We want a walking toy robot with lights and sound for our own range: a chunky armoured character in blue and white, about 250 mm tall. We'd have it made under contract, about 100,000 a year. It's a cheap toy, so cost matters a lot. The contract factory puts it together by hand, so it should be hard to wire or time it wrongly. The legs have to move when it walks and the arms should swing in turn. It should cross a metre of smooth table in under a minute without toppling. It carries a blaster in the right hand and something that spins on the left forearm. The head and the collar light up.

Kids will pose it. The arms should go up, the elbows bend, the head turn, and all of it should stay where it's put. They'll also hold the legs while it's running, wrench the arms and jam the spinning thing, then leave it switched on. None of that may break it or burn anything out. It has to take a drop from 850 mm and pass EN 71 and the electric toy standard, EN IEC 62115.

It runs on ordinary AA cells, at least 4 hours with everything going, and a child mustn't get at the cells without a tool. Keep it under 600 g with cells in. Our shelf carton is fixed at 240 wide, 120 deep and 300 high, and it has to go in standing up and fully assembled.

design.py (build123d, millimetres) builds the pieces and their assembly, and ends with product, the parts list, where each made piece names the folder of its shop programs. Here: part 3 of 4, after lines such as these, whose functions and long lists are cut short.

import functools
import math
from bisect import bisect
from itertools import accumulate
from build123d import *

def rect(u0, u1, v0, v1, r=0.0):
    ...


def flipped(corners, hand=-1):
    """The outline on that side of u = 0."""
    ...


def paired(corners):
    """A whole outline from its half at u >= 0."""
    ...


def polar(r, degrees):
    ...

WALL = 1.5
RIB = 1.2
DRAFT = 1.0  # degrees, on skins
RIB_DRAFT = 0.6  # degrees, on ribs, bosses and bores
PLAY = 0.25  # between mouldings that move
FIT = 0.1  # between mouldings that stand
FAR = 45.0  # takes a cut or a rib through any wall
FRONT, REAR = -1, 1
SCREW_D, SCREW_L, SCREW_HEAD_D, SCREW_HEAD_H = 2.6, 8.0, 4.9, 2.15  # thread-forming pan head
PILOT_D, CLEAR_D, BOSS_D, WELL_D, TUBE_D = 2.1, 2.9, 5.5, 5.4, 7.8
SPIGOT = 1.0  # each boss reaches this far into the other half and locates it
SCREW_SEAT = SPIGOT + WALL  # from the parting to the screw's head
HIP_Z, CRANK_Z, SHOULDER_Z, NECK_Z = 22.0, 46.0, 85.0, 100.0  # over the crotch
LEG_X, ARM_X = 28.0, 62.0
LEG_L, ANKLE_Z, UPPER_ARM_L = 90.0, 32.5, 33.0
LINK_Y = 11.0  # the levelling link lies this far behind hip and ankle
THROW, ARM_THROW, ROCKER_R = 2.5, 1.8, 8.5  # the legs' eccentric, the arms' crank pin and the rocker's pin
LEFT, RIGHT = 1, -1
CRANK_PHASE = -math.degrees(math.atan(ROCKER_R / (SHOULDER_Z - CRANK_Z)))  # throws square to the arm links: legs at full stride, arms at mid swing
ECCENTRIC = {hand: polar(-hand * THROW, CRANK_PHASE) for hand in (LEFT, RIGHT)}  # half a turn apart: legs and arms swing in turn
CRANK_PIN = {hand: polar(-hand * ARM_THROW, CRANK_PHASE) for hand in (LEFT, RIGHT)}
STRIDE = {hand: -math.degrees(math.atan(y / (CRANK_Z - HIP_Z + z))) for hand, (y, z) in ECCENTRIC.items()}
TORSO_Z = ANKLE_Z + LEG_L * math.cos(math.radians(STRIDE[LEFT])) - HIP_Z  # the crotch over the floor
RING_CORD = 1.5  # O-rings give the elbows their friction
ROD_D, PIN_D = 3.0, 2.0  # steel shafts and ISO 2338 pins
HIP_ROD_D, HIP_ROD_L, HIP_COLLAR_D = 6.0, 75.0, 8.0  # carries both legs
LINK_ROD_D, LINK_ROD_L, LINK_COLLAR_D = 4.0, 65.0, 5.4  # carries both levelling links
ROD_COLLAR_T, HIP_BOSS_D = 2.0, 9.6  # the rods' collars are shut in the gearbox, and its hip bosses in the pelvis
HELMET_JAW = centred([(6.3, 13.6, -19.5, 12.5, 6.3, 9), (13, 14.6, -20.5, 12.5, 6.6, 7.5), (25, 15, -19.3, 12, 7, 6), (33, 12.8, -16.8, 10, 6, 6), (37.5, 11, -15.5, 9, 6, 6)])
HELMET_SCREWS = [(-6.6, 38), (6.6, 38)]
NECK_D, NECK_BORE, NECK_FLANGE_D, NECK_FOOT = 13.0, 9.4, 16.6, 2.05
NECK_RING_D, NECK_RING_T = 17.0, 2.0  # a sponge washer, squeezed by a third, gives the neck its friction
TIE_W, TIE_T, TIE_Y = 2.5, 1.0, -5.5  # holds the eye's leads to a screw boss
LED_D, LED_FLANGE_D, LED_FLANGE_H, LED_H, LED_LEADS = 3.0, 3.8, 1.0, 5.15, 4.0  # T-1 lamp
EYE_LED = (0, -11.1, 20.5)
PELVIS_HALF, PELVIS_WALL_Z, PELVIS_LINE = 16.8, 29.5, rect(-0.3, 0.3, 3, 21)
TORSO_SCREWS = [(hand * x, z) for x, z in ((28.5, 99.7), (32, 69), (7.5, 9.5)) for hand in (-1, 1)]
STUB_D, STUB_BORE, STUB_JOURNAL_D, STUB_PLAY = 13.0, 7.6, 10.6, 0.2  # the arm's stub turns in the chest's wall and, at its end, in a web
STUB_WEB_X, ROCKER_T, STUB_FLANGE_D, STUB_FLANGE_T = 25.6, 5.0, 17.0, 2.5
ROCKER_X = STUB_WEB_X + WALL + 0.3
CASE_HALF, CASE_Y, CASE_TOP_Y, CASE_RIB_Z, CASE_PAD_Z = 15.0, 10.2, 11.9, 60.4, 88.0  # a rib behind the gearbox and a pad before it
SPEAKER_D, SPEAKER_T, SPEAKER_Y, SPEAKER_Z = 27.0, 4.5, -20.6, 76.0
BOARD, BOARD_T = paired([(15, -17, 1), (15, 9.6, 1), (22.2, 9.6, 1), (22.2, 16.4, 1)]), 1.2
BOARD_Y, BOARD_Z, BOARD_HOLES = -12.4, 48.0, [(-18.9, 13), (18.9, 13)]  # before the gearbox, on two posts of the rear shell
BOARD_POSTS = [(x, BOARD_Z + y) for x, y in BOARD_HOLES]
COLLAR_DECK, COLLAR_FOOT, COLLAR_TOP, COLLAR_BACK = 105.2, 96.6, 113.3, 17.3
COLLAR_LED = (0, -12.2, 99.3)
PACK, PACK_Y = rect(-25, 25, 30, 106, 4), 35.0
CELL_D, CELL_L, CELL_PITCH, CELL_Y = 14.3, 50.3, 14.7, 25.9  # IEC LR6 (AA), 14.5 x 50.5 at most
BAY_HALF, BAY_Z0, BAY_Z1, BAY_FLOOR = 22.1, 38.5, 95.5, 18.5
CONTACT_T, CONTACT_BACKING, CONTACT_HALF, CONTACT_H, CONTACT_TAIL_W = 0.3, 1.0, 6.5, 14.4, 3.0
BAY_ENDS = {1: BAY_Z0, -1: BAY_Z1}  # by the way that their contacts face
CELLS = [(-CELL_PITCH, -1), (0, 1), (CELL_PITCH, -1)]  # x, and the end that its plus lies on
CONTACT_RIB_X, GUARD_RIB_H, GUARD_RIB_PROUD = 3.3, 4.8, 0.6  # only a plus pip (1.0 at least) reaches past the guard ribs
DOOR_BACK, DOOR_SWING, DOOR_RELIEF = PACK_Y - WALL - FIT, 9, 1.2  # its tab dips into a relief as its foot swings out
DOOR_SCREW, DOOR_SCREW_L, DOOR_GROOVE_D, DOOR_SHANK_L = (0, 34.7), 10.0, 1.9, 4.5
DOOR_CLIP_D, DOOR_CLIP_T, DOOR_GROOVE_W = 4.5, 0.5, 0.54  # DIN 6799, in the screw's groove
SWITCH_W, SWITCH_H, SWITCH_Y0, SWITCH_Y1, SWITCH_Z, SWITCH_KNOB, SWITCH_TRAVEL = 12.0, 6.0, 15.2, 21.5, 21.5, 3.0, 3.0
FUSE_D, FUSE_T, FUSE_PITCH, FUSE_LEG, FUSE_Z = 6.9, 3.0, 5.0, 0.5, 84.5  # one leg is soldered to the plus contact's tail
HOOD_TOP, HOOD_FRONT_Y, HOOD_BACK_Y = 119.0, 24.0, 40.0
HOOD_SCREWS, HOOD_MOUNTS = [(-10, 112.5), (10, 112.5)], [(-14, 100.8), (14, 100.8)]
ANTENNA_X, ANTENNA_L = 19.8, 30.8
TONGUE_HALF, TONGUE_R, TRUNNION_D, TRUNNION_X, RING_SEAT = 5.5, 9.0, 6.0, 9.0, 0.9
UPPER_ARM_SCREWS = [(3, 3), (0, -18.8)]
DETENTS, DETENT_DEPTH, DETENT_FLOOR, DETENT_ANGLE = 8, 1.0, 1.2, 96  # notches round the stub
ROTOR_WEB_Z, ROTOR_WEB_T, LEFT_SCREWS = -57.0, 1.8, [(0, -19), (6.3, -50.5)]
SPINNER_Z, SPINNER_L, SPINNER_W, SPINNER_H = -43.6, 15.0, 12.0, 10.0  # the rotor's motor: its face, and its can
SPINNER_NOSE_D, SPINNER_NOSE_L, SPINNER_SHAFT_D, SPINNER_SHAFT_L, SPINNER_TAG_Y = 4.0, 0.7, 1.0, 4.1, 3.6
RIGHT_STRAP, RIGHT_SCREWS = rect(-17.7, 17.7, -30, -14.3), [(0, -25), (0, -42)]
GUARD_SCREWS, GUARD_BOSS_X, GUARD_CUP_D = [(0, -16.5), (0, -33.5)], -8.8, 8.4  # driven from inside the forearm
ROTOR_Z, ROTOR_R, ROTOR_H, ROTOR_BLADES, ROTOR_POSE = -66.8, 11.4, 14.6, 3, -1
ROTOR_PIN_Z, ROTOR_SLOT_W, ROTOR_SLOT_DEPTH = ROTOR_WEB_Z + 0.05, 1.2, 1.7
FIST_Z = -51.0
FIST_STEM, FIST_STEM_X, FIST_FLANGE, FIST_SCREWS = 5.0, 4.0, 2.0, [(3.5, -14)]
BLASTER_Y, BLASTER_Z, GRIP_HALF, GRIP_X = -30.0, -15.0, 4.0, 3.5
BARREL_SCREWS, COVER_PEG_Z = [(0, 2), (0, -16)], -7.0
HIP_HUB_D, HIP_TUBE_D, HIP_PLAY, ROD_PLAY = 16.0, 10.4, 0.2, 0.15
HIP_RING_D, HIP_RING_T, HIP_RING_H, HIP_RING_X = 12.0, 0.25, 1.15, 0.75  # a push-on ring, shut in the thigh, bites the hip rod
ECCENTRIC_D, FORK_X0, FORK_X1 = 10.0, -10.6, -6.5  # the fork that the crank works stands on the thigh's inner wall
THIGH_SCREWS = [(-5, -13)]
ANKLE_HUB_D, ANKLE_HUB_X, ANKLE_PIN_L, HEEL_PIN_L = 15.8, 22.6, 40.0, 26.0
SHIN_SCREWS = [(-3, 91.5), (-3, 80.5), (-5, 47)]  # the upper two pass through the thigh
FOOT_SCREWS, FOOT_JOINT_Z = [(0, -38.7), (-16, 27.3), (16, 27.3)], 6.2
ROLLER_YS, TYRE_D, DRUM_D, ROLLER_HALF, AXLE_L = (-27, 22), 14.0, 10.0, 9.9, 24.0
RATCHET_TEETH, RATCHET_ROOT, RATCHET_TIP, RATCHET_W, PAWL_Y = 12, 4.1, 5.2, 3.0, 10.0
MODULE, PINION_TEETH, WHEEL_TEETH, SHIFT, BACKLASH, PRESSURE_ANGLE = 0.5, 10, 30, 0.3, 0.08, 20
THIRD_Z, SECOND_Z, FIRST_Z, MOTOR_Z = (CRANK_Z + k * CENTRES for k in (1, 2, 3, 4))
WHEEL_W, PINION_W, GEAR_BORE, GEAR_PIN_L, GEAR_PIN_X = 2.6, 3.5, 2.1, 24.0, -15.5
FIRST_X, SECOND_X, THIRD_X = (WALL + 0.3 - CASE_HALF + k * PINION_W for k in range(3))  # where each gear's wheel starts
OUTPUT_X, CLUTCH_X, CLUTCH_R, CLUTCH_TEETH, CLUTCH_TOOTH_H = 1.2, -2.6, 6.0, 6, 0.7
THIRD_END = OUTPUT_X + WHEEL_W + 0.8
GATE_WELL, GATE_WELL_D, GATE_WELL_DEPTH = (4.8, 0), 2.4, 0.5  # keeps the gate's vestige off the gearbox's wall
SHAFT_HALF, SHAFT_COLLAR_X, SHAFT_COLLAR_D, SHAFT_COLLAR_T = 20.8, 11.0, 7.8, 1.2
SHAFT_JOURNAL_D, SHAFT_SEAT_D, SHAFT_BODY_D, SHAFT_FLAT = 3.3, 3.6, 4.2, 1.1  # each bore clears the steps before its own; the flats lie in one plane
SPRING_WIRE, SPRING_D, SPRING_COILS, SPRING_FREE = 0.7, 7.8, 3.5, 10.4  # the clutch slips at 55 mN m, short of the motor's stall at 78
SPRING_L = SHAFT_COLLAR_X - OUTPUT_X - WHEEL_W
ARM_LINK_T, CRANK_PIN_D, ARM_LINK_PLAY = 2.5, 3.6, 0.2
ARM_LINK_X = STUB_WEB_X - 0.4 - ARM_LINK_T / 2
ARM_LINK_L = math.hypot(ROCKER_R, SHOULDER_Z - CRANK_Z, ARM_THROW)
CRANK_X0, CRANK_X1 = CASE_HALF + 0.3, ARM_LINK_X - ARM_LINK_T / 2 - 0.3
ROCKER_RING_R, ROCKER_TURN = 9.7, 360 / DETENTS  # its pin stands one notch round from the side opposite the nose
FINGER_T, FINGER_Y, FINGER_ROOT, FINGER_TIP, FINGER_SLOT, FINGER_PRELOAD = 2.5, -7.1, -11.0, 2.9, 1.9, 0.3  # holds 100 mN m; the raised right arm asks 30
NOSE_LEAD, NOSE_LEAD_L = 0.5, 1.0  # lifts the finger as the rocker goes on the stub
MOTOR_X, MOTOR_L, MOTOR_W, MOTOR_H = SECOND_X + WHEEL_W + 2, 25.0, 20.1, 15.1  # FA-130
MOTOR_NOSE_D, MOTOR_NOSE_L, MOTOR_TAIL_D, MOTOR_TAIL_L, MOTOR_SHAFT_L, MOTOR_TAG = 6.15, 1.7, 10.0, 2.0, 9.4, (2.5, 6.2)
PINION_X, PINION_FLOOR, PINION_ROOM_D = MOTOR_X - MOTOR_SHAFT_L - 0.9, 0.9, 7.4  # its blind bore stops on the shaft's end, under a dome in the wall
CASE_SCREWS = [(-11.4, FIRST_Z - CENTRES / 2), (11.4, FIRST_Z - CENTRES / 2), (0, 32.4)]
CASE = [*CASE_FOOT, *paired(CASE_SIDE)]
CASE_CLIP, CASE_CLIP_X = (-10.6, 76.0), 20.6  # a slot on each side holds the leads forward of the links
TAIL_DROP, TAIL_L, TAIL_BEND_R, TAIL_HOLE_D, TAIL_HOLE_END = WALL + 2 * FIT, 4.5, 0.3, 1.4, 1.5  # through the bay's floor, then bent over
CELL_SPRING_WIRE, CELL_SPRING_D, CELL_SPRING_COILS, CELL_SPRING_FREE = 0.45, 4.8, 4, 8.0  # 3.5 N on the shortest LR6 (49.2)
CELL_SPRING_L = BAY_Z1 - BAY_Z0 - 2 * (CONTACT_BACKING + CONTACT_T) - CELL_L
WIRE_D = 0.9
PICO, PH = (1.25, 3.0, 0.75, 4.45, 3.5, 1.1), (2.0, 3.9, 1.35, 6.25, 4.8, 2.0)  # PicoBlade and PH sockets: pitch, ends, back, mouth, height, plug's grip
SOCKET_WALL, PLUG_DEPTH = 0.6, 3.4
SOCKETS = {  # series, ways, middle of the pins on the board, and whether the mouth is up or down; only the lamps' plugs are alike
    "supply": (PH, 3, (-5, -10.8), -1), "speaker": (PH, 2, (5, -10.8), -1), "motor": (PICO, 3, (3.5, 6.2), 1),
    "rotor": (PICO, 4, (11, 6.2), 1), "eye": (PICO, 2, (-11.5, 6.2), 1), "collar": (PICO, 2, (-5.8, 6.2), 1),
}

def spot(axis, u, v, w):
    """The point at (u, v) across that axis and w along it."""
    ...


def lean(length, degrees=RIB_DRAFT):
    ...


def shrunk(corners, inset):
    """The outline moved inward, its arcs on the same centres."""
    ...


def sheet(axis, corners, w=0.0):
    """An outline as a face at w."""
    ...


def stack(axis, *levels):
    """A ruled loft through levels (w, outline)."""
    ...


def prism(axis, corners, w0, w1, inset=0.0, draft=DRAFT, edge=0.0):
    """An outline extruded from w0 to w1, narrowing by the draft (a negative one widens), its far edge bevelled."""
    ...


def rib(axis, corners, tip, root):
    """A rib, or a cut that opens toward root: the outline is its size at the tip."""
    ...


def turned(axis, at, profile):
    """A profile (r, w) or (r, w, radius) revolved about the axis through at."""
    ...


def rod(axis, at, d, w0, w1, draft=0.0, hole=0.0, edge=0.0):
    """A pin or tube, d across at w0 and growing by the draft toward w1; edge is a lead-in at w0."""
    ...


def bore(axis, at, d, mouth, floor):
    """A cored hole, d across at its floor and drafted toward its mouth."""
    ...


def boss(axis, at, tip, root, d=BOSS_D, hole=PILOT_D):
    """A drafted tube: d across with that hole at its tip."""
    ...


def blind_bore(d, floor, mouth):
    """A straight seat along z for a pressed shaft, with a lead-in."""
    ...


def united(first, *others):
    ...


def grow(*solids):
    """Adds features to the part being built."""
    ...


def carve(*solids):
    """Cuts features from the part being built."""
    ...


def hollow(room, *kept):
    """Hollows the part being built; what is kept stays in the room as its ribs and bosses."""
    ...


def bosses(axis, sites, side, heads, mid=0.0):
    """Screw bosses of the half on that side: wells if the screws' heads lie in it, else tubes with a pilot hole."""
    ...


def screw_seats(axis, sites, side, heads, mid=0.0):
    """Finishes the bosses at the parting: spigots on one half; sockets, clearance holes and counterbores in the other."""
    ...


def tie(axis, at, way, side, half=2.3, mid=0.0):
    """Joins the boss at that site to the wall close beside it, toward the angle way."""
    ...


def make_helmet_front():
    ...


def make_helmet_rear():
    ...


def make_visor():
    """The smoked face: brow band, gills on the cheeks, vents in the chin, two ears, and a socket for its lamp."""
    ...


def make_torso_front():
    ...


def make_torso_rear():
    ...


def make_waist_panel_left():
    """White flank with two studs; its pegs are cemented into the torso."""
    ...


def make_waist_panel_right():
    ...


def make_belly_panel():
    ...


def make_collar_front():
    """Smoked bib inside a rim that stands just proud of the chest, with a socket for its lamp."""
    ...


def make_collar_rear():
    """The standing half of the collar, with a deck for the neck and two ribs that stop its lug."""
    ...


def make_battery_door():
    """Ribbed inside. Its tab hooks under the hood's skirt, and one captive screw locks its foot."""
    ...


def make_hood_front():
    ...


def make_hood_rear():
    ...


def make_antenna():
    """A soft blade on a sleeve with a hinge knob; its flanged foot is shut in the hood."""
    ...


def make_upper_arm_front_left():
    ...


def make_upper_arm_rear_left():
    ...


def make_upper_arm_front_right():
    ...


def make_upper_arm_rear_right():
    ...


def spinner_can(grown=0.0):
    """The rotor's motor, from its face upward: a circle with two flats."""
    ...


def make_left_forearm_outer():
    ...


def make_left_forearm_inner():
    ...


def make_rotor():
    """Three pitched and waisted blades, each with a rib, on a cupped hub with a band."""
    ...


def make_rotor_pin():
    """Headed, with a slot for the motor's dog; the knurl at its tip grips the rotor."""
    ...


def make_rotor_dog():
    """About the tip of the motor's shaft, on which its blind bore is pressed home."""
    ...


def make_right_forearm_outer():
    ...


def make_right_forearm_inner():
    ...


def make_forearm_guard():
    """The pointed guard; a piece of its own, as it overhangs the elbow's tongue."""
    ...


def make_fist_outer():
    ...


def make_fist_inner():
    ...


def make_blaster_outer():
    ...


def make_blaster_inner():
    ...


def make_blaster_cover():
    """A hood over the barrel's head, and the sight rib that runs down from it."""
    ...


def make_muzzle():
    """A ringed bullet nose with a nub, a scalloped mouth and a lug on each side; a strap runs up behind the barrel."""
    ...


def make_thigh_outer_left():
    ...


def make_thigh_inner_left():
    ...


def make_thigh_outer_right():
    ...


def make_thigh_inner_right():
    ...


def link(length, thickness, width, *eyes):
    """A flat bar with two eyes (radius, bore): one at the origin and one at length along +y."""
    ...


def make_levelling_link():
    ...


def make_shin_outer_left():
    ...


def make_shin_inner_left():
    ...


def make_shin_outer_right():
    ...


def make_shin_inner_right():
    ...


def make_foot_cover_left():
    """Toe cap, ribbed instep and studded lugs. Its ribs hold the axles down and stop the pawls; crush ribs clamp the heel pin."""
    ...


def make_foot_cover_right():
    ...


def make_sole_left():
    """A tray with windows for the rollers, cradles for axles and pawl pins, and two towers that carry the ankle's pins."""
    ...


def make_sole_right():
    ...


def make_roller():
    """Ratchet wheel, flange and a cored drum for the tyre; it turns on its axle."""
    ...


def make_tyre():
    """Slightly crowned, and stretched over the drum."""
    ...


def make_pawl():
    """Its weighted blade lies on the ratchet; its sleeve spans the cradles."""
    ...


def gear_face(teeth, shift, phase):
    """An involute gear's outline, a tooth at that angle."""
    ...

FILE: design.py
def pinion_face():
    return gear_face(PINION_TEETH, SHIFT, 0)


def wheel_face():
    return gear_face(WHEEL_TEETH, -SHIFT, 180 / WHEEL_TEETH)


def make_motor_pinion():
    length = FIRST_X + PINION_W - 0.1 - PINION_X
    with BuildPart() as pinion:
        extrude(pinion_face(), length, dir=(0, 0, 1))
        carve(blind_bore(PIN_D - 0.05, PINION_FLOOR, length))  # pressed home on the motor's shaft
    return pinion.part


def compound_gear(length):
    """A wheel with a pinion at the far end of its hub."""
    with BuildPart() as gear:
        extrude(wheel_face(), WHEEL_W, dir=(0, 0, 1))
        extrude(pinion_face(), length, dir=(0, 0, 1))
        if length > WHEEL_W + PINION_W:
            grow(rod("Z", (0, 0), MODULE * (PINION_TEETH + 2 + 2 * SHIFT) + 0.1, length - WHEEL_W - 2, WHEEL_W, RIB_DRAFT))  # ends clear of the output gear at any end play
        carve(bore("Z", (0, 0), GEAR_BORE, -1, length / 2), bore("Z", (0, 0), GEAR_BORE, length + 1, length / 2))
        carve(bore("Z", GATE_WELL, GATE_WELL_D, -1, GATE_WELL_DEPTH))
    return gear.part


def make_compound_gear():
    return compound_gear(WHEEL_W + PINION_W)


def make_long_compound_gear():
    return compound_gear(THIRD_END - THIRD_X)


def clutch_teeth(face, longer=0.0):
    """A ring of V teeth with 45 degree flanks, standing on that face."""
    h = CLUTCH_TOOTH_H
    tooth = prism("X", [(-h - 0.3, face), (h + 0.3, face), (0.3, face + h), (-0.3, face + h)], CLUTCH_R - 2.3 - longer, CLUTCH_R - 0.3 + longer, draft=0)
    return [tooth.rotate(Axis.Z, k * 360 / CLUTCH_TEETH) for k in range(CLUTCH_TEETH)]


def make_output_gear():
    """Free on the shaft; the spring holds its notches on the clutch disc's teeth."""
    with BuildPart() as gear:
        extrude(wheel_face(), WHEEL_W, dir=(0, 0, 1))
        grow(rod("Z", (0, 0), SPRING_D - 2 * SPRING_WIRE - 0.3, WHEEL_W + 2, WHEEL_W, edge=0.2))
        carve(*clutch_teeth(0, 0.2))
        Hole((SHAFT_BODY_D + ROD_PLAY) / 2)
    return gear.part


def make_clutch_disc():
    length = OUTPUT_X - CLUTCH_X
    with BuildPart() as disc:
        grow(rod("Z", (0, 0), 2 * CLUTCH_R, length - 2.4, length), rod("Z", (0, 0), SHAFT_SEAT_D + 3.2, 0, length - 2.4))
        grow(*clutch_teeth(length))
        Hole((SHAFT_SEAT_D - 0.08) / 2)  # pressed on the middle knurl, up to its shoulder
    return disc.part


def coil(outer, wire, length):
    with BuildPart() as spring:
        Cylinder(outer / 2, length, align=(Align.CENTER, Align.CENTER, Align.MIN))
        Hole(outer / 2 - wire)
    return spring.part


def make_clutch_spring():
    return coil(SPRING_D, SPRING_WIRE, SPRING_L)


def shaft_profile():
    """Steps up from each end to the collar; each step has a lead-in, but for the clutch disc's shoulder."""
    end, journal, seat, body, collar = (d / 2 for d in (ROD_D, SHAFT_JOURNAL_D, SHAFT_SEAT_D, SHAFT_BODY_D, SHAFT_COLLAR_D))
    z0, z1 = SHAFT_COLLAR_X, SHAFT_COLLAR_X + SHAFT_COLLAR_T
    tip = [(0, SHAFT_HALF), (end - 0.3, SHAFT_HALF), (end, SHAFT_HALF - 0.3), (end, CRANK_X0), (journal, CRANK_X0 - 0.3)]
    middle = [(journal, CLUTCH_X - 0.5), (seat, CLUTCH_X), (seat, OUTPUT_X), (body, OUTPUT_X), (body, z0), (collar, z0), (collar, z1), (journal, z1)]
    return [*((r, -z) for r, z in tip), *middle, *tip[::-1]]


def make_crank_shaft():
    """Headed, with a collar for the spring and a knurl for the clutch disc. The flats on its knurled ends time the two cranks."""
    with BuildPart() as shaft:
        with BuildSketch(Plane.XZ):
            Polygon(*shaft_profile(), align=None)
        revolve(axis=Axis.Z)
        carve(*(prism("Z", rect(SHAFT_FLAT, ROD_D, -ROD_D, ROD_D), hand * CRANK_X0, hand * FAR, draft=0) for hand in (-1, 1)))
    return shaft.part


def make_crank():
    """A cored eccentric for the thigh's fork, with the arm link's pin on its face. The flat of its bore is parallel to both throws,
    so that the same crank, turned end for end, stands half a turn from the other."""
    face, depth, centre = CRANK_X1 - CRANK_X0, SHAFT_HALF - CRANK_X0, (THROW, 0)
    with BuildPart() as crank:
        grow(rod("Z", centre, ECCENTRIC_D - 0.1, face, 0, RIB_DRAFT, edge=0.5))
        grow(rod("Z", (ARM_THROW, 0), CRANK_PIN_D - 0.05, face + 0.4 + ARM_LINK_T, face, RIB_DRAFT, edge=0.3))
        core = bore("Z", centre, ECCENTRIC_D - 2 * WALL, -1, depth) & rib("Z", rect(2, FAR, -FAR, FAR), depth + 1, -2)
        hollow(core, rod("Z", (0, 0), 2 * ROD_D, -2, depth + 1, RIB_DRAFT))
        flat = prism("X", [(SHAFT_FLAT - 0.02, depth + 1), (SHAFT_FLAT - 0.02, 0.3), (SHAFT_FLAT + 0.38, -0.1), (ROD_D, -0.1), (ROD_D, depth + 1)], -ROD_D, ROD_D, draft=0)
        hollow(blind_bore(ROD_D - 0.08, depth, 0), flat)  # pressed home on the shaft's end
    return crank.part


def make_arm_link():
    eye = (CRANK_PIN_D + ARM_LINK_PLAY) / 2 + 1.6, CRANK_PIN_D + ARM_LINK_PLAY
    return link(ARM_LINK_L, ARM_LINK_T, 4, eye, eye)


def make_rocker():
    """An open ring on the arm's stub. Across its mouth stands a spring finger, whose nose clicks into the stub's notches and presses on both their flanks."""
    r, back, slot, heel = STUB_D / 2, FINGER_Y - FINGER_T, FINGER_Y + FINGER_SLOT, FINGER_ROOT - 2.8
    nose, slope, pin = r - DETENT_DEPTH, math.tan(math.radians(DETENT_ANGLE / 2)), polar(ROCKER_R, ROCKER_TURN)
    tip, flank = (DETENT_FLOOR / 2 + (FINGER_PRELOAD + rise) * slope for rise in (0, -FINGER_Y - nose))
    wedge = [(-nose, -tip), (-nose, tip), (FINGER_Y, flank), (FINGER_Y, -flank)]
    setbacks = [*((x, lean(x - ROCKER_T / 2, DRAFT)) for x in (0, ROCKER_T / 2, ROCKER_T - NOSE_LEAD_L)), (ROCKER_T, NOSE_LEAD)]
    with BuildPart() as rocker:
        with BuildSketch(Plane.YZ.offset(ROCKER_T / 2)):
            Circle(ROCKER_RING_R)
            with Locations(pin):
                Circle(2.5)
            add(sheet("Z", [(back, FINGER_TIP), (back, heel, 3), (slot + 3, heel, 2.5), (slot + 3.6, -7), (-3, FINGER_TIP)]))
            Circle(r + PLAY / 2, mode=Mode.SUBTRACT)
            mouth = [(FINGER_Y, FINGER_ROOT, 0.9), (slot, FINGER_ROOT, 0.9), (slot, -4.6), (-4.4, -3.2), (-4.4, 3.2), (-9, 6.5), (-12, 6.5), (-12, FINGER_TIP), (FINGER_Y, FINGER_TIP)]
            add(sheet("Z", mouth), mode=Mode.SUBTRACT)
        extrude(amount=ROCKER_T / 2, both=True, taper=RIB_DRAFT)
        grow(stack("X", *((x, [(y - setback, z) for y, z in wedge]) for x, setback in setbacks)))  # the nose, with its draft and lead-in
        grow(rod("X", pin, CRANK_PIN_D - 0.1, CRANK_X1 - ROCKER_X, 0, RIB_DRAFT, edge=0.3))
        carve(bore("X", polar(ROCKER_R + 0.3, ROCKER_TURN), 1.8, ROCKER_T + 1, WALL))
    return rocker.part


def motor_section(grown=0.0):
    """The can: a circle with two flats."""
    with BuildSketch(Plane.YZ) as section:
        with Locations((0, MOTOR_Z)):
            Circle(MOTOR_W / 2 + grown)
            Rectangle(2 * MOTOR_W, MOTOR_H + 2 * grown, mode=Mode.INTERSECT)
    return section.sketch.face()


def motor_pocket(grown, x0, x1):
    """The can's shape, that much larger at x0 and drafted toward x1."""
    return Solid.make_loft([motor_section(g).moved(Pos(x, 0, 0)).outer_wire() for x, g in ((x0, grown), (x1, grown + lean(x1 - x0)))], ruled=True)


def case_skin(side, inset=0.0):
    parts = [prism("X", CASE, -side * inset / 3, side * (CASE_HALF - inset), inset, RIB_DRAFT, 0 if inset else 0.7)]
    if side == LEFT:
        parts.append(motor_pocket(FIT + WALL - inset, MOTOR_X + MOTOR_L + FIT + WALL - inset, CASE_HALF - 3))
    else:
        parts.append(rod("X", (0, MOTOR_Z), PINION_ROOM_D + 2 * (WALL - inset), PINION_X - 0.4 - WALL + inset, 3 - CASE_HALF, RIB_DRAFT))
    return united(*parts)


def motor_tail_window():
    x, (y, z) = MOTOR_X + MOTOR_L, MOTOR_TAG
    return united(rod("X", (0, MOTOR_Z), MOTOR_TAIL_D + FIT, x - 1, FAR), prism("X", rect(-y - 1.6, y + 1.6, MOTOR_Z, MOTOR_Z + z + 0.8), x - 1, FAR, draft=0))


def case_cores():
    """Core out the left half's long bosses from the outside."""
    return [bore("X", (0, z), 1.6, CASE_HALF + 1, GEAR_PIN_X + GEAR_PIN_L + 0.3 + WALL) for z in (THIRD_Z, SECOND_Z, FIRST_Z)]


def case_half(side):
    """Bosses for the three gear pins, the crank shaft and both rods, and a clip for the leads. The left half holds the motor, the right its face."""
    wall, shaft = side * (CASE_HALF - WALL), (0, CRANK_Z)
    with BuildPart() as case:
        grow(case_skin(side), rod("X", (0, HIP_Z), HIP_BOSS_D, side * PELVIS_HALF, wall, edge=0.3))
        y, z = CASE_CLIP
        grow(*(prism("X", rect(y + way * (WIRE_D + RIB) / 2 - RIB / 2, y + way * (WIRE_D + RIB) / 2 + RIB / 2, z - 1.2, z + 1.2), wall, side * CASE_CLIP_X, draft=RIB_DRAFT) for way in (-1, 1)))
        hip, rear = HIP_ROD_D / 2 + WALL + FIT, LINK_ROD_D / 2 + WALL
        kept = [rib("X", corners, -side, side * FAR) for corners in (rect(-10, hip, 10, HIP_Z + hip, hip - FIT), rect(LINK_Y - rear, 20, 10, HIP_Z + rear, rear - FIT))]
        kept += [tie("X", at, 90 - math.copysign(way, at[0]), side, 3) for at in CASE_SCREWS[:2] for way in (70, 135) if side == LEFT]
        if side == LEFT:
            tips = {THIRD_Z: THIRD_END + 0.3, SECOND_Z: THIRD_X + WHEEL_W + 0.3, FIRST_Z: SECOND_X + WHEEL_W + 0.3}
            hollow(case_skin(side, WALL), *kept, *bosses("X", CASE_SCREWS, side, False), rod("X", shaft, SHAFT_JOURNAL_D + 3, SHAFT_COLLAR_X + SHAFT_COLLAR_T + 0.3, FAR, RIB_DRAFT))
            grow(*(rod("X", (0, z), PIN_D + 2.3, x, wall + 0.2, RIB_DRAFT) for z, x in tips.items()))
            carve(*(bore("X", (0, z), PIN_D + 0.03, x - 1, GEAR_PIN_X + GEAR_PIN_L + 0.3) for z, x in tips.items()), motor_tail_window(), *case_cores())
        else:
            grow(*(rod("X", (0, z), PIN_D + 2.2, GEAR_PIN_X - 0.2 - RIB, wall - 0.5, edge=0.4) for z in (THIRD_Z, SECOND_Z, FIRST_Z)))
            cradle = rib("X", rect(-14, 14, MOTOR_Z - 5.5, MOTOR_Z + 12), 1, -FAR) - motor_pocket(FIT, MOTOR_X, 2) - motor_pocket(-1.2, -FAR / 2, 2) - prism("X", rect(-7.4, 7.4, 0, MOTOR_Z), 2, -FAR, draft=RIB_DRAFT)
            thrusts = [boss("X", (0, z), x - 0.3, -FAR, PIN_D + 4.6, PIN_D + 2.2) & rib("X", rect(-5, 5, 0, z - 0.2), 0, -FAR) for x, z in ((SECOND_X, SECOND_Z), (THIRD_X, THIRD_Z))]
            hollow(case_skin(side, WALL), *kept, *bosses("X", CASE_SCREWS, side, True), rod("X", shaft, SHAFT_JOURNAL_D + 3, THIRD_X - 0.6, -FAR, RIB_DRAFT), cradle, *thrusts)
            carve(*(rod("X", (0, z), PIN_D + 0.03, GEAR_PIN_X - 0.2, wall + 0.1) for z in (THIRD_Z, SECOND_Z, FIRST_Z)))
        carve(bore("X", shaft, SHAFT_JOURNAL_D + ROD_PLAY, 0, side * (CASE_HALF + 0.1)))
        for y, d, collar in ((0, HIP_ROD_D + 0.08, HIP_COLLAR_D), (LINK_Y, LINK_ROD_D + 0.03, LINK_COLLAR_D)):
            carve(bore("X", (y, HIP_Z), d, 0, side * (PELVIS_HALF + 0.1)), rod("X", (y, HIP_Z), collar + 0.3, -side, side * (ROD_COLLAR_T / 2 + FIT)))
        screw_seats("X", CASE_SCREWS, side, side == RIGHT)
    return case.part


def make_gearbox_left():
    return case_half(LEFT)


def make_gearbox_right():
    return case_half(RIGHT)


def rod_profile(d, length, collar_d, point):
    """A rod with a collar in its middle; each point takes that much off its radius."""
    half = [(collar_d / 2, ROD_COLLAR_T / 2), (d / 2, ROD_COLLAR_T / 2), (d / 2, length / 2 - 1.7 * point), (d / 2 - point, length / 2), (0, length / 2)]
    return [*((r, -z) for r, z in half[::-1]), *half]


def hip_rod_profile():
    return rod_profile(HIP_ROD_D, HIP_ROD_L, HIP_COLLAR_D, 0.6)


def link_rod_profile():
    return rod_profile(LINK_ROD_D, LINK_ROD_L, LINK_COLLAR_D, 1.0)  # long points find the links' eyes


def headed_rod(profile):
    with BuildPart() as bar:
        with BuildSketch(Plane.XZ):
            Polygon(*profile, align=None)
        revolve(axis=Axis.Z)
    return bar.part


def make_hip_rod():
    return headed_rod(hip_rod_profile())


def make_link_rod():
    return headed_rod(link_rod_profile())


# ======== Electrics


def contact_outline(cells, tail):
    """A plate for one cell or two, notched for the guard ribs, with a tail of that length."""
    xs = [(k - (cells - 1) / 2) * CELL_PITCH for k in range(cells)]
    half, h, w, notch, top = xs[-1] + CONTACT_HALF, CONTACT_H / 2, CONTACT_TAIL_W / 2, 1.0, GUARD_RIB_H + 0.2 - CONTACT_H / 2
    ribs = sorted(x + dx for x in xs for dx in (-CONTACT_RIB_X, CONTACT_RIB_X) if x + dx > 0)
    notches = [c for x in ribs for c in ((x - notch, -h), (x - notch, top, 0.4), (x + notch, top, 0.4), (x + notch, -h))]
    return paired([(w, -h - tail), (w, -h), *notches, (half, -h, 0.8), (half, h, 0.8)])


def tail_flat():
    """The tail's length before it is bent, and the place of its hole."""
    length = TAIL_DROP + TAIL_L - 2 * TAIL_BEND_R + math.pi / 2 * (TAIL_BEND_R + CONTACT_T / 2)
    return length, (0, TAIL_HOLE_END - length - CONTACT_H / 2)


def contact(cells, bent):
    """A stamped plate. Its tail goes through the bay's floor and is bent over there, which keeps it in."""
    t, under, (length, hole) = CONTACT_T, -CONTACT_H / 2 - TAIL_DROP, tail_flat()
    with BuildPart() as plate:
        extrude(sheet("Z", contact_outline(cells, 1 if bent else length)), t, dir=(0, 0, 1))
        if bent:
            side = [(under + 1, 0), (under + 1, t), (under, t, TAIL_BEND_R), (under, t + TAIL_L), (under - t, t + TAIL_L), (under - t, 0, TAIL_BEND_R + t)]
            extrude(sheet("X", side), CONTACT_TAIL_W / 2, both=True)
            carve(rod("Y", (0, t + TAIL_L - TAIL_HOLE_END), TAIL_HOLE_D, under + t, under - 2 * t))
        else:
            carve(rod("Z", hole, TAIL_HOLE_D, -t, 2 * t))
    return plate.part


def make_end_contact():
    return contact(1, bent=True)


def make_bridge_contact():
    return contact(2, bent=True)


def make_cell_spring():
    return coil(CELL_SPRING_D, CELL_SPRING_WIRE, CELL_SPRING_L)


def make_sound_board():
    with BuildPart() as board:
        with BuildSketch():
            add(sheet("Z", BOARD))
            with Locations(*BOARD_HOLES):
                Circle(CLEAR_D / 2, mode=Mode.SUBTRACT)
        extrude(amount=BOARD_T, dir=(0, 0, 1))
    return board.part


# ======== Bought parts


def make_motor():
    with BuildPart() as motor:
        extrude(motor_section().moved(Pos(0, 0, -MOTOR_Z)), MOTOR_L, dir=(1, 0, 0))
        grow(rod("X", (0, 0), MOTOR_NOSE_D, -MOTOR_NOSE_L, 0), rod("X", (0, 0), MOTOR_TAIL_D, MOTOR_L, MOTOR_L + MOTOR_TAIL_L))
        y, z = MOTOR_TAG
        grow(*(prism("X", rect(hand * y - 0.8, hand * y + 0.8, z - 0.15, z + 0.15), MOTOR_L, MOTOR_L + 2.4, draft=0) for hand in (-1, 1)))
        carve(rod("X", (0, 0), PIN_D + 0.04, -MOTOR_NOSE_L, MOTOR_L))
    return motor.part

def make_motor_shaft():
    with BuildPart() as shaft:
        grow(rod("X", (0, 0), PIN_D, -MOTOR_SHAFT_L, MOTOR_L - 0.1, edge=0.2))
    return shaft.part


def make_rotor_motor():
    with BuildPart() as motor:
        add(spinner_can())
        grow(rod("Z", (0, 0), SPINNER_NOSE_D, -SPINNER_NOSE_L, SPINNER_L + SPINNER_NOSE_L))
        with Locations((0, 0, SPINNER_L)), GridLocations(0, 2 * SPINNER_TAG_Y, 1, 2):
            Box(1.2, 0.3, 1.8, align=(Align.CENTER, Align.CENTER, Align.MIN))
        carve(rod("Z", (0, 0), SPINNER_SHAFT_D + 0.04, -SPINNER_NOSE_L, SPINNER_L))
    return motor.part


def make_rotor_motor_shaft():
    with BuildPart() as shaft:
        grow(rod("Z", (0, 0), SPINNER_SHAFT_D, -SPINNER_SHAFT_L, SPINNER_L - 0.1, edge=0.1))
    return shaft.part


def plug_section(series, ways):
    """A plug's nose across its way in, with the two keys on its back."""
    pitch, ends, _, _, height, _ = series
    half, top = (pitch * (ways - 1) + ends) / 2 - SOCKET_WALL, height - SOCKET_WALL
    return paired([(half, SOCKET_WALL), (half, top), (half - 0.5, top), (half - 0.5, top - 0.5)])


def make_socket(series, ways):
    """Right-angled: it lies on the board about the middle of its pins, its mouth toward +y."""
    pitch, ends, back, mouth, height, _ = series
    half = (pitch * (ways - 1) + ends) / 2
    with BuildPart() as socket:
        extrude(sheet("Z", rect(-half, half, -back, mouth)), height, dir=(0, 0, 1))
        carve(prism("Y", plug_section(series, ways), mouth - PLUG_DEPTH, mouth, draft=0))
    return socket.part


def make_plug(series, ways):
    """Held by the friction lock of its socket."""
    pitch, ends, _, mouth, height, grip = series
    half = (pitch * (ways - 1) + ends) / 2
    with BuildPart() as plug:
        extrude(sheet("Y", shrunk(plug_section(series, ways), -0.02), mouth - PLUG_DEPTH), PLUG_DEPTH, dir=(0, 1, 0))
        extrude(sheet("Y", rect(-half, half, SOCKET_WALL / 2, height - SOCKET_WALL / 2), mouth), grip, dir=(0, 1, 0))
    return plug.part


def make_fuse():
    """A disc with two legs toward +z, about the back of the first."""
    with BuildPart() as fuse:
        grow(rod("Y", (-FUSE_PITCH / 2, 0), FUSE_D, 0.2, 0.2 - FUSE_T, edge=0.6))
        grow(*(prism("Z", rect(x - FUSE_LEG / 2, x + FUSE_LEG / 2, -FUSE_LEG, 0), 0, 8, draft=0) for x in (0, -FUSE_PITCH)))
    return fuse.part


def make_speaker():
    with BuildPart() as speaker:
        with BuildSketch(Plane.XZ):
            r = SPEAKER_D / 2
            Polygon((0, 0.6), (r - 2, 0.6), (r - 1.5, 0), (r, 0), (r, 2.2), (7.5, 2.8), (7.5, SPEAKER_T), (0, SPEAKER_T), align=None)
        revolve(axis=Axis.Z)
    return speaker.part


def make_switch():
    with BuildPart() as switch:
        extrude(sheet("Y", rect(-SWITCH_W / 2, SWITCH_W / 2, -SWITCH_H / 2, SWITCH_H / 2), SWITCH_Y0), SWITCH_Y1 - SWITCH_Y0, dir=(0, 1, 0))
        grow(*(prism("Z", rect(x - 0.4, x + 0.4, SWITCH_Y0 + 1.2, SWITCH_Y0 + 1.6), 0, SWITCH_H / 2 + 2.5, draft=0) for x in (-3, 0, 3)))
        half, r = (SWITCH_KNOB + SWITCH_TRAVEL) / 2, SWITCH_KNOB / 2 + 0.05
        carve(prism("Y", rect(-half, half, -r, r), SWITCH_Y1 - 3, SWITCH_Y1, draft=0), prism("Y", rect(-half, half, -r - 0.8, r + 0.8), SWITCH_Y1 - 3, SWITCH_Y1 - 1.4, draft=0))
    return switch.part


def make_switch_knob():
    r = SWITCH_KNOB / 2
    with BuildPart() as knob:
        grow(prism("Y", rect(-r, r, -r, r), SWITCH_Y1 - 2.95, SWITCH_Y1 + 4.5, draft=0), prism("Y", rect(-r, r, -r - 0.8, r + 0.8), SWITCH_Y1 - 2.95, SWITCH_Y1 - 1.45, draft=0))
    return knob.part


def make_led():
    with BuildPart() as led:
        grow(turned("Z", (0, 0), [(0, 0), (LED_FLANGE_D / 2, 0), (LED_FLANGE_D / 2, LED_FLANGE_H), (LED_D / 2, LED_FLANGE_H), (LED_D / 2, LED_H, LED_D / 2 - 0.1), (0, LED_H)]))
        with GridLocations(2.5, 0, 2, 1):
            Box(0.5, 0.5, LED_LEADS, align=(Align.CENTER, Align.CENTER, Align.MAX))
    return led.part


def make_cell():
    with BuildPart() as cell:
        Cylinder(CELL_D / 2, CELL_L - 1.2, align=(Align.CENTER, Align.CENTER, Align.MIN))
        chamfer(cell.edges().filter_by(GeomType.CIRCLE), 0.4)
        Cylinder(2.55, CELL_L, align=(Align.CENTER, Align.CENTER, Align.MIN))
    return cell.part


def pan_screw(shank):
    """A pan head with a cross recess, on a shank (r, z) that rises from its tip."""
    with BuildPart() as screw:
        head = SCREW_HEAD_D / 2
        with BuildSketch(Plane.XZ):
            Polygon(*shank, (head, 0), (head, 1.25), (1.65, SCREW_HEAD_H), (0, SCREW_HEAD_H), align=None)
        revolve(axis=Axis.Z)
        with Locations((0, 0, SCREW_HEAD_H)), PolarLocations(0, 2, angular_range=180):
            Box(2.6, 0.6, 2, mode=Mode.SUBTRACT)
    return screw.part


def make_screw():
    return pan_screw([(0, -SCREW_L), (0.25, -SCREW_L), (SCREW_D / 2, 0.8 * SCREW_D - SCREW_L), (SCREW_D / 2, 0)])


def make_door_screw():
    """Blunt, with a plain shank that slides in the door, and a groove for the clip that keeps it there."""
    r, root, top = SCREW_D / 2, DOOR_GROOVE_D / 2, DOOR_GROOVE_W - DOOR_SHANK_L
    return pan_screw([(0, -DOOR_SCREW_L), (root, -DOOR_SCREW_L), (r, 0.6 - DOOR_SCREW_L), (r, -DOOR_SHANK_L), (root, -DOOR_SHANK_L), (root, top), (r, top), (r, 0)])


def washer(bore_d, outer, thickness):
    with BuildPart() as ring:
        Cylinder(outer / 2, thickness)
        Hole(bore_d / 2)
    return ring.part


def make_neck_ring():
    return washer(NECK_D, NECK_RING_D, NECK_RING_T)


def make_door_clip():
    """Its mouth is toward +x."""
    with BuildPart() as clip:
        with BuildSketch():
            Circle(DOOR_CLIP_D / 2)
            Circle(DOOR_GROOVE_D / 2, mode=Mode.SUBTRACT)
            Polygon((0, -0.8), (DOOR_CLIP_D, -1.1), (DOOR_CLIP_D, 1.1), (0, 0.8), align=None, mode=Mode.SUBTRACT)
        extrude(amount=DOOR_CLIP_T)
    return clip.part


def make_hip_ring():
    """A flat rim, and a cone of teeth that trail as it is pushed on."""
    r, rim, t = HIP_ROD_D / 2 - 0.02, HIP_RING_D / 2, HIP_RING_T
    with BuildPart() as ring:
        with BuildSketch(Plane.XZ):
            Polygon((rim, 0), (rim, t), (rim - 1.55, t), (r, HIP_RING_H), (r, HIP_RING_H - 0.3), (rim - 1.6, 0), align=None)
        revolve(axis=Axis.Z)
    return ring.part


def make_elbow_ring():
    with BuildPart() as ring:
        Torus((TRUNNION_D + RING_CORD) / 2, RING_CORD / 2)
    return ring.part


def make_cable_tie():
    """Drawn tight round a boss and two leads under it, its end cut off."""
    r = BOSS_D / 2 + lean(SPIGOT - TIE_Y)
    eye = paired([(WIRE_D, -r - WIRE_D - FIT, 0.4), (r, -r / 2, r), (r, r, r - 0.01)])
    with BuildPart() as band:
        grow(prism("Y", eye, 0, TIE_W, -TIE_T, 0), prism("Y", rect(-r - 4, -r - TIE_T / 2, -2, 2), -1, TIE_W + 1, draft=0))
        carve(prism("Y", eye, -2, TIE_W + 2, draft=0))
    return band.part


def dowel(d, length):
    with BuildPart() as pin:
        Cylinder(d / 2, length, align=(Align.CENTER, Align.CENTER, Align.MIN))
        chamfer(pin.edges().filter_by(GeomType.CIRCLE), d / 10)
    return pin.part


def make_ankle_pin():
    return dowel(ROD_D, ANKLE_PIN_L)


def make_heel_pin():
    return dowel(ROD_D, HEEL_PIN_L)


def make_axle():
    return dowel(PIN_D, AXLE_L)


def make_gear_pin():
    return dowel(PIN_D, GEAR_PIN_L)


# ======== Assembly


def screws(frame, axis, sites, side, mid=0.0):
    """Places of the screws whose heads lie on that side of a parting."""
    return [frame * Plane(spot(axis, *at, mid + side * SCREW_SEAT), z_dir=spot(axis, 0, 0, side)).location for at in sites]


def along_x(x, y, z, way=1):
    """Lays a piece's z along x."""
    return Pos(x, y, z) * Rot(0, 90 * way, 0)


def copies(name, *numbers):
    return [f"{name}-{n}" for n in numbers]


def where(frame, x=0.0, y=0.0, z=0.0):
    return [round(c, 3) for c in (frame * Pos(x, y, z)).position]


def moulded(name, finish, material="ABS", **words):
    return {name: {"folder": name.lower().replace(" ", "_"), "material": material, "finish": finish, **words}}


def put(way, travel, *names):
    return {"put": list(names), "from": list(way), "travel": travel}


def group(name, first, *steps):
    return {"group": name, "steps": [{"put": first if isinstance(first, list) else [first]}, *steps]}


def hinge(name, on, moves, at, axis=(1, 0, 0), **words):
    return {"name": name, "type": "hinge", "on": on, "moves": moves, "at": at, "axis": list(axis), **words}


def wire(colour, *runs):
    """A lead through runs of points, given about the crotch; a run that starts with a body's name lies in that body."""
    stops = [(run[0] if isinstance(run[0], str) else "torso", Vector(p) + Vector(0, 0, TORSO_Z)) for run in runs for p in run if not isinstance(p, str)]
    legs = [Vector(), *((q - p) / (q - p).length ** 2 for (_, p), (_, q) in zip(stops, stops[1:])), Vector()]
    through = [[body, [round(c, 2) for c in p], [round(c, 2) for c in (before + after).normalized()]] for (body, p), before, after in zip(stops, legs, legs[1:])]
    return {"d": WIRE_D, "finish": colour + " plastic", "through": through}


def in_arm(way, *points):
    """Points about the left elbow, on that side of the arm's middle."""
    return [(ARM_X + x, way * y, SHOULDER_Z - UPPER_ARM_L + z) for x, y, z in points]


def in_clip(hand, k):
    """Down through the k-th place of the gearbox's clip on that side."""
    return [(hand * (CASE_HALF + 2 + k), CASE_CLIP[0], CASE_CLIP[1] + dz) for dz in (2.6, 1.2, -1.2, -2.6)]


def plug_tail(name, k):
    """Where a lead leaves the first (0) or the last (1) way of that plug, and a point straight out from there."""
    (pitch, _, _, mouth, height, grip), ways, (x, y), up = SOCKETS[name]
    x += up * (0.5 - k) * pitch * (ways - 1)
    return [(x, BOARD_Y - BOARD_T - height / 2, BOARD_Z + y + up * (mouth + grip + out)) for out in (0, 1.2)]


if __name__ == "__main__":
    HANDS = {LEFT: "left", RIGHT: "right"}
    torso = Pos(0, 0, TORSO_Z)
    head = torso * Pos(0, 0, NECK_Z)
    thigh = {hand: torso * Pos(hand * LEG_X, 0, HIP_Z) * Rot(STRIDE[hand], 0, 0) for hand in HANDS}
    shin = {hand: thigh[hand] * Pos(0, 0, -ANKLE_Z - LEG_L) for hand in HANDS}
    foot = {hand: thigh[hand] * Pos(0, 0, -LEG_L) * Rot(-STRIDE[hand], 0, 0) * Pos(0, 0, -ANKLE_Z) for hand in HANDS}
    rollers = [foot[hand] * Pos(0, y, TYRE_D / 2) for hand in HANDS for y in ROLLER_YS]
    pawls = [place * Pos(0, PAWL_Y, 0) for place in rollers]
    shoulder = {hand: torso * Pos(hand * ARM_X, 0, SHOULDER_Z) for hand in HANDS}
    elbow = {hand: shoulder[hand] * Pos(0, 0, -UPPER_ARM_L) for hand in HANDS}
    rocker = {hand: torso * Pos(hand * ROCKER_X, 0, SHOULDER_Z) * Rot(0, 90 - 90 * hand, 0) * Rot(-ROCKER_TURN, 0, 0) for hand in HANDS}
    eccentric = {hand: torso * Pos(hand * (LEG_X + (FORK_X0 + FORK_X1) / 2), y, CRANK_Z + z) for hand, (y, z) in ECCENTRIC.items()}
    crank_pin = {hand: torso * Pos(hand * ARM_LINK_X, y, CRANK_Z + z) for hand, (y, z) in CRANK_PIN.items()}
    link_lean = {hand: -math.degrees(math.atan2(ROCKER_R - y, SHOULDER_Z - CRANK_Z - z)) for hand, (y, z) in CRANK_PIN.items()}
    crank_flat = Vector(0, *polar(1, CRANK_PHASE - 90))
    fist = elbow[RIGHT] * Pos(0, 0, FIST_Z)
    blaster = fist * Pos(0, BLASTER_Y, BLASTER_Z)
    motor = torso * Pos(MOTOR_X, 0, MOTOR_Z)
    board = torso * Pos(0, BOARD_Y, BOARD_Z) * Rot(90, 0, 0)
    sockets = {name: board * Pos(*at, BOARD_T) * Rot(0, 0, 90 - 90 * up) for name, (_, _, at, up) in SOCKETS.items()}
    spinner = elbow[LEFT] * Pos(0, 0, SPINNER_Z)
    door_screw = torso * Plane((DOOR_SCREW[0], DOOR_BACK + WALL, DOOR_SCREW[1]), (1, 0, 0), (0, 1, 0)).location
    tail_y, tail_z = BAY_FLOOR + FIT - TAIL_DROP - CONTACT_T, CONTACT_BACKING + CONTACT_T + TAIL_L - TAIL_HOLE_END
    switch = torso * Pos(0, 0, SWITCH_Z)
    bay_end = {way: torso * Pos(0, BAY_FLOOR + FIT + CONTACT_H / 2, end + way * CONTACT_BACKING) * Rot(0, 90 - 90 * way, 0) for way, end in BAY_ENDS.items()}
    minus = [torso * Pos(x, CELL_Y, BAY_ENDS[-plus] - plus * (CONTACT_BACKING + CONTACT_T)) * Rot(90 + 90 * plus, 0, 0) for x, plus in CELLS]

    elbow_ring, end_contact, cell_spring = make_elbow_ring(), make_end_contact(), make_cell_spring()
    screw, antenna, led, cell, bridge = make_screw(), make_antenna(), make_led(), make_cell(), make_bridge_contact()
    gear, gear_pin, crank, hip_ring, arm_link, rocker_ring = make_compound_gear(), make_gear_pin(), make_crank(), make_hip_ring(), make_arm_link(), make_rocker()
    lamp_socket, lamp_plug = make_socket(*SOCKETS["eye"][:2]), make_plug(*SOCKETS["eye"][:2])
    leveller, ankle_pin, heel_pin, axle, roller, tyre, pawl = make_levelling_link(), make_ankle_pin(), make_heel_pin(), make_axle(), make_roller(), make_tyre(), make_pawl()
    assembly = Compound(children=[
        torso * make_torso_front(),  # Torso front-1
        torso * make_torso_rear(),  # Torso rear-1
        *[place * screw for place in screws(torso, "Y", TORSO_SCREWS, REAR)],  # Torso screw
        torso * make_waist_panel_left(),  # Waist panel left-1
        torso * make_waist_panel_right(),  # Waist panel right-1
        torso * make_belly_panel(),  # Belly panel-1
        torso * make_collar_front(),  # Collar front-1
        torso * make_collar_rear(),  # Collar rear-1
        torso * make_battery_door(),  # Battery door-1
        door_screw * make_door_screw(),  # Door screw-1
        door_screw * Pos(0, 0, -DOOR_SHANK_L) * make_door_clip(),  # Door clip-1
        torso * make_hood_front(),  # Hood front-1
        torso * make_hood_rear(),  # Hood rear-1
        *[place * screw for place in screws(torso, "Y", HOOD_SCREWS + HOOD_MOUNTS, REAR, PACK_Y)],  # Hood screw
        *[torso * Pos(hand * ANTENNA_X, PACK_Y, HOOD_TOP) * Rot(0, 0, 90 - 90 * hand) * antenna for hand in HANDS],  # Antenna
        head * make_helmet_front(),  # Helmet front-1
        head * make_helmet_rear(),  # Helmet rear-1
        head * make_visor(),  # Visor-1
        head * Pos(0, 0, (HELMET_JAW[0][0] + COLLAR_DECK - NECK_Z) / 2) * make_neck_ring(),  # Neck ring-1
        *[place * screw for place in screws(head, "Y", HELMET_SCREWS, REAR)],  # Helmet screw
        head * Pos(HELMET_SCREWS[1][0], TIE_Y, HELMET_SCREWS[1][1]) * make_cable_tie(),  # Cable tie-1
        *[frame * Pos(at) * Rot(90, 0, 0) * led for frame, at in ((head, EYE_LED), (torso, COLLAR_LED))],  # LED
        board * make_sound_board(),  # Sound board-1
        *[place * screw for place in screws(torso, "Y", BOARD_POSTS, FRONT, BOARD_Y - BOARD_T + SCREW_SEAT)],  # Board screw
        sockets["supply"] * make_socket(*SOCKETS["supply"][:2]),  # Supply socket-1
        sockets["supply"] * make_plug(*SOCKETS["supply"][:2]),  # Supply plug-1
        sockets["speaker"] * make_socket(*SOCKETS["speaker"][:2]),  # Speaker socket-1
        sockets["speaker"] * make_plug(*SOCKETS["speaker"][:2]),  # Speaker plug-1
        sockets["motor"] * make_socket(*SOCKETS["motor"][:2]),  # Motor socket-1
        sockets["motor"] * make_plug(*SOCKETS["motor"][:2]),  # Motor plug-1
        sockets["rotor"] * make_socket(*SOCKETS["rotor"][:2]),  # Rotor socket-1
        sockets["rotor"] * make_plug(*SOCKETS["rotor"][:2]),  # Rotor plug-1
        *[sockets[name] * lamp_socket for name in ("eye", "collar")],  # Lamp socket
        *[sockets[name] * lamp_plug for name in ("eye", "collar")],  # Lamp plug
        torso * Pos(CELL_PITCH, tail_y, FUSE_Z) * make_fuse(),  # Fuse-1
        torso * Pos(0, SPEAKER_Y, SPEAKER_Z) * Rot(-90, 0, 0) * make_speaker(),  # Speaker-1
        switch * make_switch(),  # Switch-1
        switch * Pos(SWITCH_TRAVEL / 2, 0, 0) * make_switch_knob(),  # Switch knob-1
        *[end * Pos(-CELL_PITCH, 0, 0) * end_contact for end in bay_end.values()],  # End contact
        *[end * Pos(CELL_PITCH / 2, 0, 0) * bridge for end in bay_end.values()],  # Bridge contact
        *[place * cell_spring for place in minus],  # Cell spring
        *[place * Pos(0, 0, CELL_SPRING_L) * cell for place in minus],  # Cell
        torso * make_gearbox_left(),  # Gearbox left-1
        torso * make_gearbox_right(),  # Gearbox right-1
        *[place * screw for place in screws(torso, "X", CASE_SCREWS, RIGHT)],  # Gearbox screw
        motor * make_motor(),  # Motor-1
        motor * make_motor_shaft(),  # Motor shaft-1
        torso * along_x(PINION_X, 0, MOTOR_Z) * make_motor_pinion(),  # Motor pinion-1
        *[torso * along_x(x, 0, z) * gear for x, z in ((FIRST_X, FIRST_Z), (SECOND_X, SECOND_Z))],  # Compound gear
        torso * along_x(THIRD_X, 0, THIRD_Z) * make_long_compound_gear(),  # Long compound gear-1
        *[torso * along_x(GEAR_PIN_X, 0, z) * gear_pin for z in (FIRST_Z, SECOND_Z, THIRD_Z)],  # Gear pin
        torso * along_x(OUTPUT_X, 0, CRANK_Z) * make_output_gear(),  # Output gear-1
        torso * along_x(CLUTCH_X, 0, CRANK_Z) * make_clutch_disc(),  # Clutch disc-1
        torso * along_x(OUTPUT_X + WHEEL_W, 0, CRANK_Z) * make_clutch_spring(),  # Clutch spring-1
        torso * Plane((0, 0, CRANK_Z), crank_flat, (1, 0, 0)).location * make_crank_shaft(),  # Crank shaft-1
        *[torso * Plane((hand * CRANK_X0, 0, CRANK_Z), (0, *ECCENTRIC[hand]), (hand, 0, 0)).location * crank for hand in HANDS],  # Crank
        torso * along_x(0, 0, HIP_Z) * make_hip_rod(),  # Hip rod-1
        torso * along_x(0, LINK_Y, HIP_Z) * make_link_rod(),  # Link rod-1
        *[torso * along_x(hand * (LEG_X + HIP_RING_X), 0, HIP_Z, hand) * hip_ring for hand in HANDS],  # Hip ring
        *[crank_pin[hand] * Rot(link_lean[hand], 0, 0) * Plane.YZ.location * arm_link for hand in HANDS],  # Arm link
        *[rocker[hand] * rocker_ring for hand in HANDS],  # Rocker
        shoulder[LEFT] * make_upper_arm_front_left(),  # Upper arm front left-1
        shoulder[LEFT] * make_upper_arm_rear_left(),  # Upper arm rear left-1
        shoulder[RIGHT] * make_upper_arm_front_right(),  # Upper arm front right-1
        shoulder[RIGHT] * make_upper_arm_rear_right(),  # Upper arm rear right-1
        *[place * screw for hand in HANDS for place in screws(shoulder[hand], "Y", flipped(UPPER_ARM_SCREWS, hand), REAR)],  # Upper arm screw
        elbow[LEFT] * make_left_forearm_outer(),  # Left forearm outer-1
        elbow[LEFT] * make_left_forearm_inner(),  # Left forearm inner-1
        elbow[RIGHT] * make_right_forearm_outer(),  # Right forearm outer-1
        elbow[RIGHT] * make_right_forearm_inner(),  # Right forearm inner-1
        *[place * screw for hand, sites in ((LEFT, LEFT_SCREWS), (RIGHT, RIGHT_SCREWS)) for place in screws(elbow[hand], "X", sites, -hand)],  # Forearm screw
        *[elbow[hand] * along_x(side * (TONGUE_HALF - RING_SEAT + RING_CORD / 2 - FIT), 0, 0) * elbow_ring for hand in HANDS for side in (1, -1)],  # Elbow ring
        elbow[LEFT] * Pos(0, 0, ROTOR_Z) * Rot(0, 0, ROTOR_POSE) * make_rotor(),  # Rotor-1
        elbow[LEFT] * Pos(0, 0, ROTOR_PIN_Z) * make_rotor_pin(),  # Rotor pin-1
        spinner * make_rotor_motor(),  # Rotor motor-1
        spinner * make_rotor_motor_shaft(),  # Rotor motor shaft-1
        spinner * Pos(0, 0, -SPINNER_SHAFT_L) * make_rotor_dog(),  # Rotor dog-1
        elbow[RIGHT] * make_forearm_guard(),  # Forearm guard-1
        *[place * screw for place in screws(elbow[RIGHT], "X", GUARD_SCREWS, 1, GUARD_BOSS_X - SPIGOT)],  # Guard screw
        fist * make_fist_outer(),  # Fist outer-1
        fist * make_fist_inner(),  # Fist inner-1
        *[place * screw for place in screws(fist, "X", FIST_SCREWS, 1)],  # Fist screw
        blaster * make_blaster_outer(),  # Blaster outer-1
        blaster * make_blaster_inner(),  # Blaster inner-1
        *[place * screw for place in screws(blaster, "X", BARREL_SCREWS, 1)],  # Blaster screw
        blaster * make_blaster_cover(),  # Blaster cover-1
        blaster * make_muzzle(),  # Muzzle-1
        thigh[LEFT] * make_thigh_outer_left(),  # Thigh outer left-1
        thigh[LEFT] * make_thigh_inner_left(),  # Thigh inner left-1
        thigh[RIGHT] * make_thigh_outer_right(),  # Thigh outer right-1
        thigh[RIGHT] * make_thigh_inner_right(),  # Thigh inner right-1
        *[place * screw for hand in HANDS for place in screws(thigh[hand], "X", THIGH_SCREWS, -hand)],  # Thigh screw
        shin[LEFT] * make_shin_outer_left(),  # Shin outer left-1
        shin[LEFT] * make_shin_inner_left(),  # Shin inner left-1
        shin[RIGHT] * make_shin_outer_right(),  # Shin outer right-1
        shin[RIGHT] * make_shin_inner_right(),  # Shin inner right-1
        *[place * screw for hand in HANDS for place in screws(shin[hand], "X", SHIN_SCREWS, -hand)],  # Shin screw
        *[foot[hand] * Pos(0, LINK_Y, ANKLE_Z) * Rot(STRIDE[hand], 0, 0) * Plane.YZ.location * leveller for hand in HANDS],  # Levelling link
        *[foot[hand] * along_x(-ANKLE_PIN_L / 2, 0, ANKLE_Z) * ankle_pin for hand in HANDS],  # Ankle pin
        *[foot[hand] * along_x(-HEEL_PIN_L / 2, LINK_Y, ANKLE_Z) * heel_pin for hand in HANDS],  # Heel pin
        foot[LEFT] * make_foot_cover_left(),  # Foot cover left-1
        foot[RIGHT] * make_foot_cover_right(),  # Foot cover right-1
        foot[LEFT] * make_sole_left(),  # Sole left-1
        foot[RIGHT] * make_sole_right(),  # Sole right-1
        *[place * screw for hand in HANDS for place in screws(foot[hand], "Z", FOOT_SCREWS, -1, FOOT_JOINT_Z)],  # Foot screw
        *[place * roller for place in rollers],  # Roller
        *[place * tyre for place in rollers],  # Tyre
        *[place * pawl for place in pawls],  # Pawl
        *[place * along_x(-AXLE_L / 2, 0, 0) * axle for place in rollers + pawls],  # Axle
    ])

    BLUE, WHITE, BLACK, SMOKED, NATURAL, POM = "#00a2e0 plastic", "#f1f0ec plastic", "#1b1b1c plastic", "#151417 plastic", "#e9e6da plastic", "acetal (POM)"
    PX, NX, PY, NY, PZ, NZ = (1, 0, 0), (-1, 0, 0), (0, 1, 0), (0, -1, 0), (0, 0, 1), (0, 0, -1)
    MOTOR = "brushed DC motor size 130, 4.5 V 0.25 A 3400 rpm 0.74 mN m, with knurled shaft and 100 nF suppression capacitor"
    SPINNER = "brushed DC micro motor 12 x 10 x 15, 6 V 0.03 A 12000 rpm, 20 ohm, with 100 nF suppression capacitor"
    SWITCH = "slide switch SPDT 1 A, right-angle pins, 12 x 6 x 6"
    RATIO = WHEEL_TEETH / PINION_TEETH
    pieces = {}
    for finish, material, names in [
        (BLUE, "ABS", "Torso front, Torso rear, Battery door, Helmet front, Helmet rear, Left forearm outer, Left forearm inner, Right forearm outer, Right forearm inner, Forearm guard, Blaster cover, Muzzle, Foot cover left, Foot cover right"),
        (WHITE, "ABS", "Waist panel left, Waist panel right, Upper arm front left, Upper arm rear left, Upper arm front right, Upper arm rear right, Fist outer, Fist inner, Blaster outer, Blaster inner, Shin outer left, Shin inner left, Shin outer right, Shin inner right"),
        (BLACK, "ABS", "Hood front, Hood rear, Thigh outer left, Thigh inner left, Thigh outer right, Thigh inner right, Sole left, Sole right, Gearbox left, Gearbox right"),
        (SMOKED, "PC", "Visor, Collar front, Collar rear"),
        (NATURAL, POM, "Motor pinion, Compound gear, Long compound gear, Output gear, Clutch disc, Crank, Arm link, Rocker, Rotor dog, Roller, Pawl"),
        (BLACK, "PP", "Antenna"), ("#dedfdf plastic", "PP", "Rotor"), ("black rubber", "TPE", "Tyre"), ("zinc steel", "galvanised steel DX51D", "Levelling link"),
        ("zinc steel", "cold-heading steel C10C", "Crank shaft, Hip rod, Link rod, Rotor pin"), ("steel", "spring steel", "Clutch spring"), ("nickel", "spring steel", "Cell spring"), ("green", "FR4", "Sound board"),
    ]:
        for name in names.split(", "):
            pieces |= moulded(name, finish, material)
    pieces |= moulded("Belly panel", BLACK, set=True)
    for name in ("End contact", "Bridge contact"):
        pieces |= moulded(name, "nickel", "steel DC01", set=True)
    for name in ("Torso", "Hood", "Helmet", "Board", "Gearbox", "Upper arm", "Forearm", "Guard", "Fist", "Blaster", "Thigh", "Shin", "Foot"):
        pieces[name + " screw"] = {"bought": "TAPPING 2.6x8"}
    for name, key in (("Supply", "supply"), ("Speaker", "speaker"), ("Motor", "motor"), ("Rotor", "rotor"), ("Lamp", "eye")):
        series, ways = SOCKETS[key][:2]
        kind = f"{'JST PH 2.0, 2 A' if series == PH else 'Molex PicoBlade 1.25, 1 A'}, {ways} ways"
        pieces[name + " socket"] = {"bought": "keyed right-angle socket " + kind, "finish": NATURAL, "material": "PA6", "grams": 0.2 if series == PH else 0.1}
        pieces[name + " plug"] = {"bought": "keyed crimp plug " + kind, "finish": WHITE, "material": "PA6", "grams": 0.2 if series == PH else 0.1}
